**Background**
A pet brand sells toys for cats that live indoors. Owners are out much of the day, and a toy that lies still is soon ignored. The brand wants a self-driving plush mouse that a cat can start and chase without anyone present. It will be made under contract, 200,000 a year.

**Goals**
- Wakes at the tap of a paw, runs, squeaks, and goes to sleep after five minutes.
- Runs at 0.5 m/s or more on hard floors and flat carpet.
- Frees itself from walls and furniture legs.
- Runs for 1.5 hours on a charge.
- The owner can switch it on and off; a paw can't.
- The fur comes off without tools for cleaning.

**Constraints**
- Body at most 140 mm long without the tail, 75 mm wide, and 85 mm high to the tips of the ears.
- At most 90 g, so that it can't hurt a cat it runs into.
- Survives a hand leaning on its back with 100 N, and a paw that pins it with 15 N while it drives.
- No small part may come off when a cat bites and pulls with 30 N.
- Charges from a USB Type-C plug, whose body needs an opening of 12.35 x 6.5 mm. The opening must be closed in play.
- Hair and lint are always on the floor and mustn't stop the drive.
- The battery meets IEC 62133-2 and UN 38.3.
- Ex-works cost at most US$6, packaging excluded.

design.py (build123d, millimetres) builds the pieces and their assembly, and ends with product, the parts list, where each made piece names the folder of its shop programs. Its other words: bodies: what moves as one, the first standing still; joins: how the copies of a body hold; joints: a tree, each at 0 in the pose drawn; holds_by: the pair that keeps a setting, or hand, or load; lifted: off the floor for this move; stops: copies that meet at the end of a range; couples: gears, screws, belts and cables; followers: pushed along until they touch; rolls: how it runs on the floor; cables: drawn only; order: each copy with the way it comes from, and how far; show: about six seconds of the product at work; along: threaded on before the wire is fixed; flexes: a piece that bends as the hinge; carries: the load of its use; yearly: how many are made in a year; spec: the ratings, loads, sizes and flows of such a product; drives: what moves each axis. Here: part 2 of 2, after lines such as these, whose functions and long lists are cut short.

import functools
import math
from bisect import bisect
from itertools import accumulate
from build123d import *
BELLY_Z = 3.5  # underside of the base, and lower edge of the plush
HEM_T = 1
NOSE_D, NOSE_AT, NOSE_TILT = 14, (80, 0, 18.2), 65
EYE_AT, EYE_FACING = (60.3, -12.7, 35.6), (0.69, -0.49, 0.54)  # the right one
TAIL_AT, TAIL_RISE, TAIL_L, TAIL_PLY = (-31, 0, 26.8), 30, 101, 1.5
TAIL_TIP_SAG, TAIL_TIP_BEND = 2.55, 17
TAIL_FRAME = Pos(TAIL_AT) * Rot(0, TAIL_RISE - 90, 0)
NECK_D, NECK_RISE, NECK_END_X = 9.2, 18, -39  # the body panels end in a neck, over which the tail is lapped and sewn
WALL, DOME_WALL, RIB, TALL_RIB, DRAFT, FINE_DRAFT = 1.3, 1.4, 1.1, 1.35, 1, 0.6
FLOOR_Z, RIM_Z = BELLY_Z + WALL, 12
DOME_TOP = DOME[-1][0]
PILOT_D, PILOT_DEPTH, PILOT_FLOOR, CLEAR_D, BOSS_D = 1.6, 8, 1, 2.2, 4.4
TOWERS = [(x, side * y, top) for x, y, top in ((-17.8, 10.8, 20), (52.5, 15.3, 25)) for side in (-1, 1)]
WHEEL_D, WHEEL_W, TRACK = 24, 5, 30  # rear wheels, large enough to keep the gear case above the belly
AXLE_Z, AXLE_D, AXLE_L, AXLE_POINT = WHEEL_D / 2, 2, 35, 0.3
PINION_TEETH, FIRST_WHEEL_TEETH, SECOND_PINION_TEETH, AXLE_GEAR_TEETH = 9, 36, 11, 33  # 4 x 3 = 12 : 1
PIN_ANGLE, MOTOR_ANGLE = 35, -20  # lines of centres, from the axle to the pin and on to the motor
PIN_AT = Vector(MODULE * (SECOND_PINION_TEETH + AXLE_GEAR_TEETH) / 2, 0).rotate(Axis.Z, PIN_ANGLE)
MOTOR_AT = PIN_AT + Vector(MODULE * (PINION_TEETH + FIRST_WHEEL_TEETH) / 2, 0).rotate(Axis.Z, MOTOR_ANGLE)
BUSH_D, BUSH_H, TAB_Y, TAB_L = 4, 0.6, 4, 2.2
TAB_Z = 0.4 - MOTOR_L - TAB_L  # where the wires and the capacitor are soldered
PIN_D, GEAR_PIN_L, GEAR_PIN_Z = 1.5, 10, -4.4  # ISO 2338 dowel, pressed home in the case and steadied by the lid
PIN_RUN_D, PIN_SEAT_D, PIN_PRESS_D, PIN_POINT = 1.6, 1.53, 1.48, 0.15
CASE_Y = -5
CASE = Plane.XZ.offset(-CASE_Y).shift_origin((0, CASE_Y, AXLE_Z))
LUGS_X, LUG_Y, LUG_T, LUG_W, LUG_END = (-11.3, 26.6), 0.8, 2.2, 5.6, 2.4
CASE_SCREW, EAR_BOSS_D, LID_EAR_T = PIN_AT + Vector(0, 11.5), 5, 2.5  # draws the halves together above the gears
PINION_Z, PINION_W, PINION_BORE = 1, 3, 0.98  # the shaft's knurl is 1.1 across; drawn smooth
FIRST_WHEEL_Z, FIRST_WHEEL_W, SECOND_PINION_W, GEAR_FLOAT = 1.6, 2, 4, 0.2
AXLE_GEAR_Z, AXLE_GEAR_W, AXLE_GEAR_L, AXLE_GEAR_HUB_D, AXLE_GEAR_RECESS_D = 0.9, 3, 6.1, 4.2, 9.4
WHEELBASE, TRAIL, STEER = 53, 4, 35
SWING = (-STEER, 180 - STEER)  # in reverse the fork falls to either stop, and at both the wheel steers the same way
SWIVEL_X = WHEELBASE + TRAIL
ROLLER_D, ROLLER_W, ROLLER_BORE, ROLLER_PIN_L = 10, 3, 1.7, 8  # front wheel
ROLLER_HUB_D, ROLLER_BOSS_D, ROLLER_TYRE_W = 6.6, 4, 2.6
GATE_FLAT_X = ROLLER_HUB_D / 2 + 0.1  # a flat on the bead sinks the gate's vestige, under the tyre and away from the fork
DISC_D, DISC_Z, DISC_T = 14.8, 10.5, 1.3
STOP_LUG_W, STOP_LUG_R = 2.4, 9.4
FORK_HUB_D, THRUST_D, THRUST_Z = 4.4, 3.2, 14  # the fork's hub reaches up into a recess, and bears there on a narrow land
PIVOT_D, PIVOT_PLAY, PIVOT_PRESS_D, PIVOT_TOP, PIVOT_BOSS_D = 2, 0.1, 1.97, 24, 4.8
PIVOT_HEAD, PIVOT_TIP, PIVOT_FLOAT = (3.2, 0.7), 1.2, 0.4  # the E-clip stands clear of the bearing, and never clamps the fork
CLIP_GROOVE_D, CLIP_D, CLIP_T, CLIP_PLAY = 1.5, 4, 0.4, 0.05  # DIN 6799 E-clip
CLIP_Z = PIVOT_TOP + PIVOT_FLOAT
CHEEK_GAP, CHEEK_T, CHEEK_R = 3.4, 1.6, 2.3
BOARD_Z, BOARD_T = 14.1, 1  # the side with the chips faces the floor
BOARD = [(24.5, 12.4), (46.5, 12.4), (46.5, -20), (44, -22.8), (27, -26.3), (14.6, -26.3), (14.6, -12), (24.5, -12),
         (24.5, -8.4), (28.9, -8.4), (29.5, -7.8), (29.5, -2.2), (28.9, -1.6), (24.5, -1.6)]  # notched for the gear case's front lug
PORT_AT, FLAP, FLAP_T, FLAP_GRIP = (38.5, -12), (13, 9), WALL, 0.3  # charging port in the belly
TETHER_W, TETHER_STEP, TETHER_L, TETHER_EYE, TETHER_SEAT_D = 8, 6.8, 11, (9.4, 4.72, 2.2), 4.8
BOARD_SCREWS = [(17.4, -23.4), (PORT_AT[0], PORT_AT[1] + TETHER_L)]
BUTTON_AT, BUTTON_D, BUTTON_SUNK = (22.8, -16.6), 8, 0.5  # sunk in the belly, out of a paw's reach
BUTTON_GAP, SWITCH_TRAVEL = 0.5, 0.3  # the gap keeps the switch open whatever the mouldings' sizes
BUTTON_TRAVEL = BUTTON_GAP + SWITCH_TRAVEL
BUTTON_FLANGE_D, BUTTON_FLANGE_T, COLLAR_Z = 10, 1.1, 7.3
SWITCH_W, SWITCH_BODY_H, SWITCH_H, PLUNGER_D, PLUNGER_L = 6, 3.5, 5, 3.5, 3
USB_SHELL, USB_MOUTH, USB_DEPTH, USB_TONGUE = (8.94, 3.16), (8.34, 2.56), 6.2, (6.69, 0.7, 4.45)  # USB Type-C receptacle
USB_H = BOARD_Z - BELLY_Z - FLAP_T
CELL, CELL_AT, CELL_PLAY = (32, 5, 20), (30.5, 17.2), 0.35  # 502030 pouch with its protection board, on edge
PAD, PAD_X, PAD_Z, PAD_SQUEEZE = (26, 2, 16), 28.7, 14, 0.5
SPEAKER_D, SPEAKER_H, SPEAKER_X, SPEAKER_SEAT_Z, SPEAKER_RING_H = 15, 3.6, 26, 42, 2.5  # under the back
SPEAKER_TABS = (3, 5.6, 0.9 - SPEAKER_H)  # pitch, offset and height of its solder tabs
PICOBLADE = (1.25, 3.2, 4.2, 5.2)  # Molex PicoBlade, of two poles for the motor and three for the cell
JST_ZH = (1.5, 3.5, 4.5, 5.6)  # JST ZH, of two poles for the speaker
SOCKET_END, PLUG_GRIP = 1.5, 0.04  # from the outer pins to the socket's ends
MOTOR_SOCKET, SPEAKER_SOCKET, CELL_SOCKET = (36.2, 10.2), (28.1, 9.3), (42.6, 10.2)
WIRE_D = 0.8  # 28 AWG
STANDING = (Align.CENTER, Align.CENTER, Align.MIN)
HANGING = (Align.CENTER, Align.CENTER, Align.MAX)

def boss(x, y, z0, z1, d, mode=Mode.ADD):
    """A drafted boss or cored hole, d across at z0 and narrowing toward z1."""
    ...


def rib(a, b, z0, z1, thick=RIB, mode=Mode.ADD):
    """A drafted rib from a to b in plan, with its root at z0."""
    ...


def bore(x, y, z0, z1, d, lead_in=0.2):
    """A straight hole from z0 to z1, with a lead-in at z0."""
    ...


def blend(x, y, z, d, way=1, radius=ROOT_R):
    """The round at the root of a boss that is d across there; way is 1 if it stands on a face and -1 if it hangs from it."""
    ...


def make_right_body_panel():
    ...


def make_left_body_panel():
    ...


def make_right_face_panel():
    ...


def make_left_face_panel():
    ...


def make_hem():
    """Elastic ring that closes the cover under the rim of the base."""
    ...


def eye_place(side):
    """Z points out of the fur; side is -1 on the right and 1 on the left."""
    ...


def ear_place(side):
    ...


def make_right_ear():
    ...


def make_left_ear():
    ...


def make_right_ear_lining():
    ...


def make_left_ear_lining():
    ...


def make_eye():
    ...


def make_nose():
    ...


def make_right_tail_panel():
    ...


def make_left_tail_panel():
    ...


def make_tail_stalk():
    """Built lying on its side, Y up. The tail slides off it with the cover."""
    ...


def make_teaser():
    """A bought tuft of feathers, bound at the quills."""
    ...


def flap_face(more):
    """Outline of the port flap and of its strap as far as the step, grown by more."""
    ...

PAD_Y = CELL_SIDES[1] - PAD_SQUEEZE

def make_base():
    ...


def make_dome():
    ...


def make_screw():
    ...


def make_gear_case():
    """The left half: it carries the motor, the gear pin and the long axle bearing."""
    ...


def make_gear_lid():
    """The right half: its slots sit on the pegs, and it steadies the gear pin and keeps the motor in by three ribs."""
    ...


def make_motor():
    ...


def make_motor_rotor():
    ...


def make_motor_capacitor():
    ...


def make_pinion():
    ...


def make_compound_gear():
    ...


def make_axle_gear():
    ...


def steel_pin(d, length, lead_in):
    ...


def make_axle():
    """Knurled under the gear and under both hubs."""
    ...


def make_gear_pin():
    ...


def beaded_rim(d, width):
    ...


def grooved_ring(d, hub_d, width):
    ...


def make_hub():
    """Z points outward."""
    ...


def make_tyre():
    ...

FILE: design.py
# ---------------------------------------------------------------- front swivel

def make_swivel_fork():
    """Built about its pivot, with Z measured from the floor."""
    pin_z = ROLLER_D / 2
    with BuildPart() as cheeks:
        for side in (-1, 1):
            y = side * (CHEEK_GAP + CHEEK_T) / 2
            rib((-TRAIL - CHEEK_R - 0.3, y), (3, y), DISC_Z, pin_z - CHEEK_R - 0.5, CHEEK_T)
        with BuildSketch(Plane.XZ):
            with BuildLine():
                rear, front = (Vector(-TRAIL, pin_z) + Vector(CHEEK_R, 0).rotate(Axis.Z, angle) for angle in (182, -22))
                Polyline(front, (2.6, DISC_Z), (rear.X - 0.2, DISC_Z), rear)
                ThreePointArc(rear, (-TRAIL, pin_z - CHEEK_R), front)
            make_face()
        extrude(amount=DISC_D, both=True, mode=Mode.INTERSECT)
    with BuildPart() as fork:
        with BuildSketch(Plane.XY.offset(DISC_Z)):
            Circle(DISC_D / 2)
            Rectangle(STOP_LUG_R, STOP_LUG_W, align=(Align.MIN, Align.CENTER))
        extrude(amount=DISC_T)
        boss(0, 0, DISC_Z + DISC_T, THRUST_Z - 0.3, FORK_HUB_D)
        blend(0, 0, DISC_Z + DISC_T, FORK_HUB_D)
        boss(0, 0, THRUST_Z - 0.3, THRUST_Z, THRUST_D)
        add(cheeks.part)
        bore(0, 0, DISC_Z, THRUST_Z, PIVOT_PRESS_D)
        with Locations((-TRAIL, 0, pin_z)):
            Cylinder(PIN_PRESS_D / 2, DISC_D, rotation=(90, 0, 0), mode=Mode.SUBTRACT)
    return fork.part


PIVOT_L = CLIP_Z + CLIP_T + PIVOT_TIP - DISC_Z


def make_pivot_pin():
    """Its head stops under the fork's disc, and the knurl behind the head keys it there."""
    with BuildPart() as pin:
        Cylinder(PIVOT_D / 2, PIVOT_L, align=STANDING)
        chamfer(pin.edges().group_by(Axis.Z)[-1], AXLE_POINT)
        Cylinder(PIVOT_HEAD[0] / 2, PIVOT_HEAD[1], align=HANGING)
        fillet(pin.edges().group_by(Axis.Z)[0], 0.2)
        with BuildSketch(Plane.XY.offset(CLIP_Z - DISC_Z - CLIP_PLAY)):
            Circle(PIVOT_D)
            Circle(CLIP_GROOVE_D / 2, mode=Mode.SUBTRACT)
        extrude(amount=CLIP_T + CLIP_PLAY, mode=Mode.SUBTRACT)
    return pin.part


def make_e_clip():
    with BuildPart() as clip:
        with BuildSketch():
            Circle(CLIP_D / 2)
            Circle(CLIP_GROOVE_D / 2, mode=Mode.SUBTRACT)
            Rectangle(CLIP_D, 0.85 * CLIP_GROOVE_D, align=(Align.MIN, Align.CENTER), mode=Mode.SUBTRACT)
        extrude(amount=CLIP_T)
    return clip.part


def make_front_tyre():
    """Its grip swings the fork round and steers against the locked rear wheels."""
    return grooved_ring(ROLLER_D, ROLLER_HUB_D, ROLLER_TYRE_W)


def make_front_wheel():
    with BuildPart() as wheel:
        add(beaded_rim(ROLLER_HUB_D, ROLLER_TYRE_W))
        split(bisect_by=Plane.YZ.offset(GATE_FLAT_X), keep=Keep.BOTTOM)
        Cylinder(ROLLER_BOSS_D / 2, ROLLER_W)
        for way in (-1, 1):
            bore(0, 0, way * ROLLER_W / 2, 0, ROLLER_BORE, 0.15)
    return wheel.part


def make_wheel_pin():
    """Knurled at the end that goes in last, so that it passes the wheel smooth."""
    return steel_pin(PIN_D, ROLLER_PIN_L, PIN_POINT)


# ---------------------------------------------------------------- electrics

def make_board():
    """It is fitted upside down, so its Y runs against the mouse's."""
    with BuildPart() as board:
        with BuildSketch():
            Polygon(*[(x, -y) for x, y in BOARD], align=None)
            with Locations(*[(x, -y) for x, y in BOARD_SCREWS]):
                Circle(CLEAR_D / 2, mode=Mode.SUBTRACT)
        extrude(amount=BOARD_T)
    return board.part


def make_button_cap():
    """Its origin lies under the flange, which rests on the collar."""
    face, top = BELLY_Z + BUTTON_SUNK - COLLAR_Z, BOARD_Z - SWITCH_H - BUTTON_GAP - COLLAR_Z
    with BuildPart() as cap:
        boss(0, 0, 0, face, BUTTON_D)
        chamfer(cap.edges().group_by(Axis.Z)[0], 0.4)
        Cylinder(BUTTON_FLANGE_D / 2, BUTTON_FLANGE_T, align=STANDING)
        boss(0, 0, BUTTON_FLANGE_T, face + 1.3, BUTTON_D - 2.3, Mode.SUBTRACT)
        boss(0, 0, face + 1, top, 2.2)
    return cap.part


def make_tact_switch():
    with BuildPart() as switch:
        Box(SWITCH_W, SWITCH_W, SWITCH_BODY_H, align=STANDING)
        with GridLocations(7.4, 4.5, 2, 2):
            Box(1.6, 0.7, 0.3, align=STANDING)
        with Locations((0, 0, SWITCH_H - PLUNGER_L - SWITCH_TRAVEL)):
            Cylinder(PLUNGER_D / 2 + 0.05, SWITCH_H, align=STANDING, mode=Mode.SUBTRACT)
    return switch.part


def make_switch_plunger():
    with BuildPart() as plunger:
        with Locations((0, 0, SWITCH_H)):
            Cylinder(PLUNGER_D / 2, PLUNGER_L, align=HANGING)
    return plunger.part


def make_usb_socket():
    """Upright USB Type-C receptacle."""
    with BuildPart() as socket:
        with BuildSketch():
            SlotOverall(*USB_SHELL)
        extrude(amount=USB_H)
        with BuildSketch(Plane.XY.offset(USB_H)):
            SlotOverall(*USB_MOUTH)
        extrude(amount=-USB_DEPTH, mode=Mode.SUBTRACT)
        with Locations((0, 0, USB_H - USB_DEPTH)):
            Box(*USB_TONGUE, align=STANDING)
    return socket.part


def make_port_flap():
    with BuildPart() as flap:
        extrude(flap_face(0), FLAP_T)
        with BuildSketch(Plane.XY.offset(FLAP_T)):  # plugs the USB Type-C mouth, short of its tongue
            SlotOverall(USB_MOUTH[0] + FLAP_GRIP, USB_MOUTH[1] + FLAP_GRIP)
        extrude(amount=1.4)
        chamfer(flap.edges().group_by(Axis.Z)[-1], 0.3)
        with BuildSketch(Plane.XY.offset(FLAP_T)):  # the strap steps up on to the floor
            with Locations((0, TETHER_STEP - 1.8)):
                Rectangle(TETHER_W, TETHER_L - TETHER_STEP + 1.8, align=(Align.CENTER, Align.MIN))
        extrude(amount=FLAP_T)
        outside, inside, height = TETHER_EYE
        with Locations((0, TETHER_L, FLAP_T)):
            Cylinder(outside / 2, height, align=STANDING)
        bore(0, TETHER_L, FLAP_T, FLAP_T + height, inside, 0.4)
    return flap.part


def socket_body(series, ways):
    pitch, depth, height, _ = series
    width = pitch * (ways - 1) + 2 * SOCKET_END
    with BuildPart() as socket:
        Box(width, depth, height, align=STANDING)
        with Locations((0, 0, 1)):
            Box(width - 1, depth - 1, height, align=STANDING, mode=Mode.SUBTRACT)
            Box(1, depth, height, align=(Align.CENTER, Align.MIN, Align.MIN), mode=Mode.SUBTRACT)  # keyway
    return socket.part


def plug_body(series, ways):
    pitch, depth, _, height = series
    width = pitch * (ways - 1) + 2 * SOCKET_END
    with BuildPart() as plug:
        with Locations((0, 0, height)):
            Box(width - 1 + PLUG_GRIP, depth - 1, height - 1, align=HANGING)
            Box(0.9, depth / 2, height - 1, align=(Align.CENTER, Align.MIN, Align.MAX))  # key
            Box(width, depth - 1, 0.8, align=HANGING)
    return plug.part


def make_socket():
    return socket_body(PICOBLADE, 2)


def make_plug():
    return plug_body(PICOBLADE, 2)


def make_cell_socket():
    return socket_body(PICOBLADE, 3)


def make_cell_plug():
    return plug_body(PICOBLADE, 3)


def make_speaker_socket():
    return socket_body(JST_ZH, 2)


def make_speaker_plug():
    return plug_body(JST_ZH, 2)


def make_cell():
    with BuildPart() as cell:
        Box(*CELL, align=STANDING)
        fillet(cell.edges(), 1.2)
    return cell.part


def make_foam_pad():
    with BuildPart() as pad:
        with BuildSketch():
            RectangleRounded(PAD[0], PAD[2], 1)
        extrude(amount=PAD[1])
    return pad.part


def make_speaker():
    with BuildPart() as speaker:
        Cylinder(SPEAKER_D / 2, SPEAKER_H - 1.4, align=HANGING)
        Cylinder(4, SPEAKER_H, align=HANGING)
        Cylinder(SPEAKER_D / 2 - 1, 0.5, align=HANGING, mode=Mode.SUBTRACT)
        with Locations((0, *SPEAKER_TABS[1:])), GridLocations(SPEAKER_TABS[0], 0, 2, 1):
            Box(1.6, 1.4, 0.6, align=STANDING)  # solder tabs
    return speaker.part


if __name__ == "__main__":
    screw, eye, hub, tyre = make_screw(), make_eye(), make_hub(), make_tyre()
    case = CASE.location
    pin, motor = case * Pos(PIN_AT), case * Pos(MOTOR_AT)
    wheels = [Pos(0, side * TRACK / 2, AXLE_Z) * Rot(-side * 90, 0, 0) for side in (-1, 1)]
    tail_tip = TAIL_FRAME * Pos(TAIL_TIP_SAG, 0, TAIL_L) * Rot(0, TAIL_TIP_BEND, 0)
    board_top, flip = BOARD_Z + BOARD_T, Rot(180, 0, 0)
    assembly = Compound(children=[
        Pos() * make_base(),  # Base-1
        Pos() * make_dome(),  # Dome-1
        *[Pos(x, y, top - WALL) * flip * screw for x, y, top in TOWERS],  # Screw
        *[Pos(x, CASE_Y, AXLE_Z + LUG_Y + LUG_T) * screw for x in LUGS_X],  # Screw
        *[Pos(x, y, board_top) * screw for x, y in BOARD_SCREWS],  # Screw
        case * Pos(CASE_SCREW) * Pos(0, 0, LID_EAR_T) * screw,  # Screw-9
        case * make_gear_case(),  # Gear case-1
        case * make_gear_lid(),  # Gear lid-1
        motor * make_motor(),  # Motor-1
        motor * make_motor_rotor(),  # Motor rotor-1
        motor * Pos(0, 0, TAB_Z) * make_motor_capacitor(),  # Motor capacitor-1
        motor * Pos(0, 0, PINION_Z) * Rot(0, 0, MOTOR_ANGLE + 180) * make_pinion(),  # Pinion-1
        pin * Pos(0, 0, GEAR_PIN_Z) * make_gear_pin(),  # Gear pin-1
        pin * Pos(0, 0, FIRST_WHEEL_Z) * Rot(0, 0, PIN_ANGLE) * make_compound_gear(),  # Compound gear-1
        case * Pos(0, 0, AXLE_GEAR_Z) * Rot(0, 0, PIN_ANGLE) * make_axle_gear(),  # Axle gear-1
        case * Pos(0, 0, CASE_Y - AXLE_L / 2) * make_axle(),  # Axle-1
        *[place * hub for place in wheels],  # Hub
        *[place * tyre for place in wheels],  # Tyre
        Pos(SWIVEL_X, 0, 0) * make_swivel_fork(),  # Swivel fork-1
        Pos(SWIVEL_X, 0, DISC_Z) * make_pivot_pin(),  # Pivot pin-1
        Pos(SWIVEL_X, 0, CLIP_Z) * make_e_clip(),  # E-clip-1
        Pos(WHEELBASE, 0, ROLLER_D / 2) * Rot(90, 0, 0) * make_front_wheel(),  # Front wheel-1
        Pos(WHEELBASE, 0, ROLLER_D / 2) * Rot(90, 0, 0) * make_front_tyre(),  # Front tyre-1
        Pos(WHEELBASE, ROLLER_PIN_L / 2, ROLLER_D / 2) * Rot(90, 0, 0) * make_wheel_pin(),  # Wheel pin-1
        Pos(0, 0, board_top) * flip * make_board(),  # Board-1
        Pos(*BUTTON_AT, BOARD_Z) * flip * make_tact_switch(),  # Tact switch-1
        Pos(*BUTTON_AT, BOARD_Z) * flip * make_switch_plunger(),  # Switch plunger-1
        Pos(*BUTTON_AT, COLLAR_Z) * make_button_cap(),  # Button cap-1
        Pos(*PORT_AT, BOARD_Z) * flip * make_usb_socket(),  # USB socket-1
        Pos(*PORT_AT, BELLY_Z) * make_port_flap(),  # Port flap-1
        Pos(*MOTOR_SOCKET, board_top) * make_socket(),  # Socket-1
        Pos(*MOTOR_SOCKET, board_top) * make_plug(),  # Plug-1
        Pos(*SPEAKER_SOCKET, board_top) * make_speaker_socket(),  # Speaker socket-1
        Pos(*SPEAKER_SOCKET, board_top) * make_speaker_plug(),  # Speaker plug-1
        Pos(*CELL_SOCKET, board_top) * make_cell_socket(),  # Cell socket-1
        Pos(*CELL_SOCKET, board_top) * make_cell_plug(),  # Cell plug-1
        Pos(*CELL_AT, FLOOR_Z) * make_cell(),  # Cell-1
        Pos(PAD_X, PAD_Y, PAD_Z) * Rot(-90, 0, 0) * make_foam_pad(),  # Foam pad-1
        Pos(SPEAKER_X, 0, SPEAKER_SEAT_Z) * make_speaker(),  # Speaker-1
        Plane.XZ.location * make_tail_stalk(),  # Tail stalk-1
        Pos() * make_right_body_panel(),  # Right body panel-1
        Pos() * make_left_body_panel(),  # Left body panel-1
        Pos() * make_right_face_panel(),  # Right face panel-1
        Pos() * make_left_face_panel(),  # Left face panel-1
        Pos(0, 0, BELLY_Z - HEM_T) * make_hem(),  # Hem-1
        ear_place(-1) * make_right_ear(),  # Right ear-1
        ear_place(1) * make_left_ear(),  # Left ear-1
        ear_place(-1) * make_right_ear_lining(),  # Right ear lining-1
        ear_place(1) * make_left_ear_lining(),  # Left ear lining-1
        *[eye_place(side) * eye for side in (-1, 1)],  # Eye
        Pos(NOSE_AT) * Rot(0, NOSE_TILT, 0) * make_nose(),  # Nose-1
        TAIL_FRAME * make_right_tail_panel(),  # Right tail panel-1
        TAIL_FRAME * make_left_tail_panel(),  # Left tail panel-1
        tail_tip * make_teaser(),  # Teaser-1
    ])


def made(name, material, finish, **more):
    return {name: {"folder": name.lower().replace(" ", "_"), "material": material, "finish": finish, **more}}


def bought(name, what, material, finish, grams):
    return {name: {"bought": what, "material": material, "finish": finish, "grams": grams}}


def in_case(at, z=0):
    return list(CASE.from_local_coords((at.X, at.Y, z)))


def wire(colour, *points):
    return {"d": WIRE_D, "finish": f"{colour} plastic", "through": [["frame", list(at), list(way)] for at, way in points]}


def into_plug(socket, pole, series=PICOBLADE):
    pitch, *_, height = series
    return (socket[0] + pole * pitch, socket[1], BOARD_Z + BOARD_T + height), DOWN


def put(copies, way=None, travel=None):
    return {"put": copies.split(", "), **({"from": list(way), "travel": travel} if way else {})}


UP, DOWN, LEFT, RIGHT, AHEAD, BEHIND = (0, 0, 1), (0, 0, -1), (0, 1, 0), (0, -1, 0), (1, 0, 0), (-1, 0, 0)
MOTOR_NAME = "brushed DC motor N20, 3.7 V 0.45 W, 10500 rpm free, 0.9 mN m stalled, knurled shaft"
SWITCH_NAME = "tact switch 6 x 6 x 5, 3.5 N, 12 V 50 mA"
FUR, BLACK = "#97a5b6 fabric", "#0e0e12 fabric"
TAB_AT = [Vector(in_case(MOTOR_AT + Vector(0.7, side * TAB_Y), TAB_Z)) for side in (1, -1)]
CELL_TOP = FLOOR_Z + CELL[2]
mirrored = lambda v: (v[0], -v[1], v[2])
along_tail = lambda rise: (-math.cos(math.radians(rise)), 0, math.sin(math.radians(rise)))

product = {
    "name": "Motorised plush mouse for cats",
    "yearly": 200000,
    "pieces": {
        **made("Base", "ABS", "white plastic"),
        **made("Dome", "ABS", "white plastic"),
        **made("Gear case", "ABS", "#e6e2d6 plastic"),
        **made("Gear lid", "ABS", "#e6e2d6 plastic"),
        **made("Pinion", "acetal (POM)", "white plastic"),
        **made("Compound gear", "PA6", "#efe6c8 plastic"),
        **made("Axle gear", "acetal (POM)", "white plastic"),
        **made("Axle", "steel C45", "nickel"),
        **made("Hub", "ABS", "white plastic"),
        **made("Tyre", "TPE", "#3a3a3c rubber"),
        **made("Swivel fork", "acetal (POM)", "white plastic"),
        **made("Front wheel", "acetal (POM)", "white plastic"),
        **made("Front tyre", "TPE", "#3a3a3c rubber"),
        **made("Wheel pin", "cold-heading steel C10C", "nickel"),
        **made("Pivot pin", "cold-heading steel C10C", "nickel"),
        **made("Board", "FR4", "green"),
        **made("Button cap", "PC", "clear"),
        **made("Port flap", "silicone", "light grey rubber"),
        **made("Foam pad", "foam", "black foam"),
        **made("Tail stalk", "TPU", "black rubber"),
        **made("Right body panel", "fabric", FUR),
        **made("Left body panel", "fabric", FUR),
        **made("Right face panel", "fabric", FUR),
        **made("Left face panel", "fabric", FUR),
        **made("Hem", "fabric", FUR),
        **made("Right ear", "fabric", BLACK),
        **made("Left ear", "fabric", BLACK),
        **made("Right ear lining", "fabric", BLACK),
        **made("Left ear lining", "fabric", BLACK),
        **made("Eye", "fabric", BLACK),
        **made("Right tail panel", "fabric", BLACK),
        **made("Left tail panel", "fabric", BLACK),
        "Screw": {"bought": "TAPPING 2x8"},
        "Gear pin": {"bought": "ISO2338 1.5x10"},
        "E-clip": {"bought": "DIN6799 1.5"},
        **bought("Motor", MOTOR_NAME, "steel", "zinc steel", 4.9),
        **bought("Motor rotor", MOTOR_NAME, "steel", "steel", 0.12),
        **bought("Motor capacitor", "ceramic capacitor 100 nF 50 V, axial", "ceramic", "#d9a441 plastic", 0.1),
        **bought("Tact switch", SWITCH_NAME, "PA6", "black plastic", 0.25),
        **bought("Switch plunger", SWITCH_NAME, "PA6", "black plastic", 0.05),
        **bought("USB socket", "USB Type-C receptacle, upright, 9.3 mm high, 16 pins, 5 V 3 A", "stainless steel 304", "stainless steel", 0.7),
        **bought("Socket", "socket 1.25 mm, 2 poles, keyed, 1 A", "PA6", "#efe6c8 plastic", 0.08),
        **bought("Plug", "plug 1.25 mm, 2 poles, keyed, 1 A", "PA6", "white plastic", 0.05),
        **bought("Speaker socket", "socket JST ZH 1.5 mm, 2 poles, keyed, 1 A", "PA6", "#efe6c8 plastic", 0.1),
        **bought("Speaker plug", "plug JST ZH 1.5 mm, 2 poles, keyed, 1 A", "PA6", "white plastic", 0.06),
        **bought("Cell socket", "socket 1.25 mm, 3 poles, keyed, 1 A", "PA6", "#efe6c8 plastic", 0.1),
        **bought("Cell plug", "plug 1.25 mm, 3 poles, keyed, 1 A", "PA6", "white plastic", 0.07),
        **bought("Cell", "lithium polymer cell 502030, 3.7 V 250 mAh, with protection circuit and 10 k NTC thermistor", "aluminium", "aluminium", 6),
        **bought("Speaker", "speaker 15 mm, 16 ohm 0.5 W", "steel", "black plastic", 1.3),
        **bought("Nose", "pompom 14 mm", "fabric", BLACK, 0.3),
        **bought("Teaser", "bound tuft of dyed feathers, 50 mm", "fabric", "#ecd83c fabric", 0.4),
    },
    "bodies": {
        "frame": ["Base-1"],
        "rear wheels": ["Axle-1", "Axle gear-1", "Hub-1", "Hub-2", "Tyre-1", "Tyre-2"],
        "compound gear": ["Compound gear-1"],
        "rotor": ["Motor rotor-1", "Pinion-1"],
        "fork": ["Swivel fork-1", "Wheel pin-1", "Pivot pin-1", "E-clip-1"],
        "front wheel": ["Front wheel-1", "Front tyre-1"],
        "button": ["Button cap-1"],
        "plunger": ["Switch plunger-1"],
        "flap": ["Port flap-1"],
    },
    # The ears' tongues lie in the cross seam, the nose's tie in the centre seam and the tail round the neck; each is bar-tacked there
    # The elastic hem holds the cover under the base and stretches a fifth to come off; it is drawn at rest
    "joins": [
        ["Pinion-1", "Motor rotor-1", "press"], ["Axle gear-1", "Axle-1", "press"],
        ["Hub-1", "Axle-1", "press"], ["Hub-2", "Axle-1", "press"], ["Tyre-1", "Hub-1", "snap"], ["Tyre-2", "Hub-2", "snap"],
        ["Front tyre-1", "Front wheel-1", "snap"], ["Wheel pin-1", "Swivel fork-1", "press"],
        ["Pivot pin-1", "Swivel fork-1", "press"], ["E-clip-1", "Pivot pin-1", "snap"], ["Gear pin-1", "Gear case-1", "press"], ["Motor capacitor-1", "Motor-1", "solder"],
        *[[part, "Board-1", "solder"] for part in ("Tact switch-1", "USB socket-1", "Socket-1", "Speaker socket-1", "Cell socket-1")],
        ["Plug-1", "Socket-1", "press"], ["Speaker plug-1", "Speaker socket-1", "press"], ["Cell plug-1", "Cell socket-1", "press"],
        ["Port flap-1", "Base-1", "press"], ["Foam pad-1", "Base-1", "glue"], ["Speaker-1", "Dome-1", "glue"],
        *[[f"Right {panel} panel-1", f"Left {panel} panel-1", "sew"] for panel in ("body", "face", "tail")],
        *[[part, other, "sew"] for side, eye in (("Right", "Eye-1"), ("Left", "Eye-2")) for part, others in (
            (f"{side} body panel-1", (f"{side} face panel-1", f"{side} tail panel-1", f"{side} ear-1", "Hem-1")),
            (f"{side} face panel-1", (f"{side} ear-1", f"{side} ear lining-1", eye, "Nose-1", "Hem-1")),
            (f"{side} ear-1", (f"{side} ear lining-1",))) for other in others],
        ["Teaser-1", "Right tail panel-1", "glue"], ["Teaser-1", "Left tail panel-1", "glue"],
    ],
    "joints": [
        {"name": "rear axle", "type": "hinge", "on": "frame", "moves": "rear wheels", "at": [0, 0, AXLE_Z], "axis": LEFT},
        {"name": "compound gear", "type": "hinge", "on": "frame", "moves": "compound gear", "at": in_case(PIN_AT), "axis": LEFT},
        {"name": "motor", "type": "hinge", "on": "frame", "moves": "rotor", "at": in_case(MOTOR_AT), "axis": LEFT},
        {"name": "swivel", "type": "hinge", "on": "frame", "moves": "fork", "at": [SWIVEL_X, 0, (THRUST_Z + PIVOT_TOP) / 2], "axis": UP, "range": list(SWING)},
        {"name": "front wheel", "type": "hinge", "on": "fork", "moves": "front wheel", "at": [WHEELBASE, 0, ROLLER_D / 2], "axis": LEFT},
        {"name": "button", "type": "slide", "on": "frame", "moves": "button", "at": [*BUTTON_AT, FLOOR_Z], "axis": UP, "range": [0, BUTTON_TRAVEL]},
        {"name": "switch", "type": "slide", "on": "frame", "moves": "plunger", "at": [*BUTTON_AT, BOARD_Z - SWITCH_BODY_H], "axis": UP, "range": [0, SWITCH_TRAVEL]},
        {"name": "port flap", "type": "hinge", "on": "frame", "moves": "flap", "at": [PORT_AT[0], PORT_AT[1] + FLAP[1] / 2 + 0.5, BELLY_Z], "axis": AHEAD,
         "range": [0, 120], "flexes": "Port flap-1", "lifted": True, "holds_by": ["Port flap-1", "USB socket-1"]},
    ],
    "stops": [
        *[{"joint": "swivel", "at": angle, "between": ["Swivel fork-1", "Base-1"]} for angle in SWING],
        {"joint": "button", "at": 0, "between": ["Button cap-1", "Base-1"]},  # at its other end the switch bottoms
    ],
    "couples": [
        {"follows": "compound gear", "drive": "rear axle", "ratio": -AXLE_GEAR_TEETH / SECOND_PINION_TEETH, "between": ["Compound gear-1", "Axle gear-1"]},
        {"follows": "motor", "drive": "compound gear", "ratio": -FIRST_WHEEL_TEETH / PINION_TEETH, "between": ["Pinion-1", "Compound gear-1"]},
    ],
    # the switch's own dome returns plunger and cap, and the cap's weight then opens the gap
    "followers": [{"joint": "switch", "between": ["Switch plunger-1", "Button cap-1"], "toward": -1}],
    # 0.28 mN m at 7000 rpm and 0.85 mN m stalled behind the bridge, through 12 : 1 at 80 %; the tyres slip at about 5 mN m
    # The controller pulses the bridge to hold 0.6 m/s ahead and 0.4 m/s in reverse
    "drives": [{"joint": "rear axle", "by": ["Motor-1", "Motor rotor-1"], "rated": 0.0027, "peak": 0.008, "speed": 3500, "brake": False}],
    "rolls": {"along": AHEAD, "wheels": [["rear axle", "Tyre-1"], ["front wheel", "Front tyre-1"]], "driven_by": "rear axle"},

    # VBUS   5 V, 0.22 A, from the USB Type-C socket to the TP4056 charger, which watches the cell's thermistor
    # VBAT   3.7 V, 0.14 A on average and 0.55 A at most, from the protected cell by its three-core lead, to the controller, the bridge and the speaker
    # +3V3   3.3 V, 1 mA, from the regulator to the accelerometer and its bus
    # Motor (0.3 A stalled): bridge of four 4 A MOSFETs, each gate on a pin of its own for 5 us of dead time, and two-core lead
    # Speaker: transistor and two-core lead, whose 1.5 mm plug is too large for the motor's socket. Button: on the board, at a controller input
    # Accelerometer: on the board, on the controller's I2C bus and wake-up input. At rest it feels a paw's tap. At a wall the tyres slip and the motor runs on,
    # so it finds obstacles too: by the bump (0.6 m/s lost in 6 mm of nose is 3 g), and by a start that doesn't bring its 0.3 g. No run lasts over 3 s without a reverse
    # The button, the five-minute timer, six failed starts in a row and the charging plug each switch the bridge off through the controller, whose firmware is left out
    "cables": [
        wire("red", (TAB_AT[0], AHEAD), ((20, 11.9, 20), (1, 0, 1)), ((27, 12, 24), AHEAD), ((32.5, 11.3, 23.8), (1, -0.3, 0)), into_plug(MOTOR_SOCKET, -0.5)),
        wire("black", (TAB_AT[1], AHEAD), ((22.5, 12.5, 15), UP), ((22.8, 12.8, 21), (0.2, 0, 1)), ((27, 12.8, 25.2), AHEAD), ((33.5, 11.8, 25.2), (1, -0.4, 0)),
             into_plug(MOTOR_SOCKET, 0.5)),
        # the speaker's lead has a loop, so that the dome lifts off before it is unplugged
        *[wire(colour, ((SPEAKER_X + SPEAKER_TABS[0] * pole, SPEAKER_TABS[1], SPEAKER_SEAT_Z + SPEAKER_TABS[2]), DOWN), ((SPEAKER_X + pole, -1, 32), RIGHT),
               ((32, -13 + pole, 28), AHEAD), ((39 - pole, -5, 28), LEFT), ((31 - pole, 5, 27 - pole), (-1, 1, -0.3)), into_plug(SPEAKER_SOCKET, pole, JST_ZH))
          for colour, pole in (("blue", -0.5), ("white", 0.5))],
        *[wire(colour, ((CELL_SOCKET[0] + pole * PICOBLADE[0], CELL_AT[1], CELL_TOP), UP), ((CELL_SOCKET[0] + pole * PICOBLADE[0], 13.4, CELL_TOP + 3.8), RIGHT), into_plug(CELL_SOCKET, pole))
          for colour, pole in (("red", -1), ("black", 0), ("yellow", 1))],
    ],
    "order": [
        {"group": "motor", "steps": [put("Motor-1, Motor rotor-1"), put("Pinion-1", RIGHT, 6), put("Motor capacitor-1", LEFT, 5)]},
        {"group": "axle", "steps": [put("Axle-1"), put("Axle gear-1", RIGHT, 25)]},
        {"group": "right wheel", "steps": [put("Hub-1"), put("Tyre-1", RIGHT, 8)]},
        {"group": "left wheel", "steps": [put("Hub-2"), put("Tyre-2", LEFT, 8)]},
        {"group": "drive", "steps": [put("Gear case-1"), put("Gear pin-1", RIGHT, 15), put("@motor", RIGHT, 30), put("@axle", RIGHT, 35), put("Compound gear-1", RIGHT, 20),
                                     put("Gear lid-1", RIGHT, 20), put("Screw-9", RIGHT, 15), put("@right wheel", RIGHT, 10), put("@left wheel", LEFT, 10)]},
        {"group": "roller", "steps": [put("Front wheel-1"), put("Front tyre-1", RIGHT, 5)]},
        {"group": "swivel", "steps": [put("Swivel fork-1"), put("Pivot pin-1", DOWN, 22), put("@roller", DOWN, 12), put("Wheel pin-1", RIGHT, 12)]},
        {"group": "board", "steps": [put("Board-1"), put("Tact switch-1, Switch plunger-1", DOWN, 8), put("USB socket-1", DOWN, 8),
                                     put("Socket-1, Speaker socket-1, Cell socket-1", UP, 8)]},
        {"group": "dome", "steps": [put("Dome-1"), put("Speaker-1", DOWN, 34), put("Tail stalk-1", DOWN, 18)]},
        {"group": "tail", "steps": [put("Right tail panel-1"), put("Left tail panel-1", LEFT, 8), put("Teaser-1", along_tail(TAIL_RISE + TAIL_TIP_BEND), 10)]},
        *[{"group": f"{side} half", "steps": [put(f"{side} face panel-1"), put(eye, facing, 8), put(f"{side} ear lining-1", UP, 10), put(f"{side} ear-1", BEHIND, 15),
                                              put(f"{side} body panel-1", BEHIND, 15)]}
          for side, eye, facing in (("Right", "Eye-1", EYE_FACING), ("Left", "Eye-2", mirrored(EYE_FACING)))],
        {"group": "cover", "steps": [put("@Right half"), put("Nose-1", AHEAD, 15), put("@Left half", LEFT, 15), put("@tail", along_tail(NECK_RISE), 12), put("Hem-1", DOWN, 8)]},
        put("Base-1"), put("@swivel", DOWN, 26), put("E-clip-1", BEHIND, 6), put("Port flap-1", UP, 15), put("@drive", UP, 30), put("Screw-5, Screw-6", UP, 20),
        put("Button cap-1", UP, 20), put("@board", UP, 20), put("Screw-7, Screw-8", UP, 15), put("Foam pad-1", UP, 20), put("Cell-1", UP, 25),
        # the dome lies beside the base, on the speaker's lead, while the plugs go in
        put("Plug-1, Speaker plug-1", UP, 10), put("Cell plug-1", UP, 10), put("@dome", UP, 30), put("Screw-1, Screw-2, Screw-3, Screw-4", DOWN, 25),
        # the tail is drawn over its stalk, and then the cover over the shell
        {"put": ["@cover"], "along": "Tail stalk-1"},
    ],
    "show": [
        {"move": {"button": BUTTON_TRAVEL}, "seconds": 0.3},
        {"move": {"button": 0}, "seconds": 0.2},
        {"move": {"rear axle": 720}, "seconds": 1.8},
        {"move": {"rear axle": 660, "swivel": SWING[1]}, "seconds": 0.6},
        {"move": {"rear axle": 360}, "seconds": 1},
        {"move": {"rear axle": 420, "swivel": 0}, "seconds": 0.6},
        {"move": {"rear axle": 1080}, "seconds": 1.5},
    ],
    "carries": [{"on": ["Dome-1"], "newtons": 15}],  # a cat's paw
    "spec": {"grams": 70, "volts": 3.7, "watts": 0.5, "run_hours": 1.5,
             "loads": [{"on": "Dome-1", "newtons": 100, "way": DOWN, "at": [15, 0, DOME_TOP]}]},  # a hand leaning on it
}
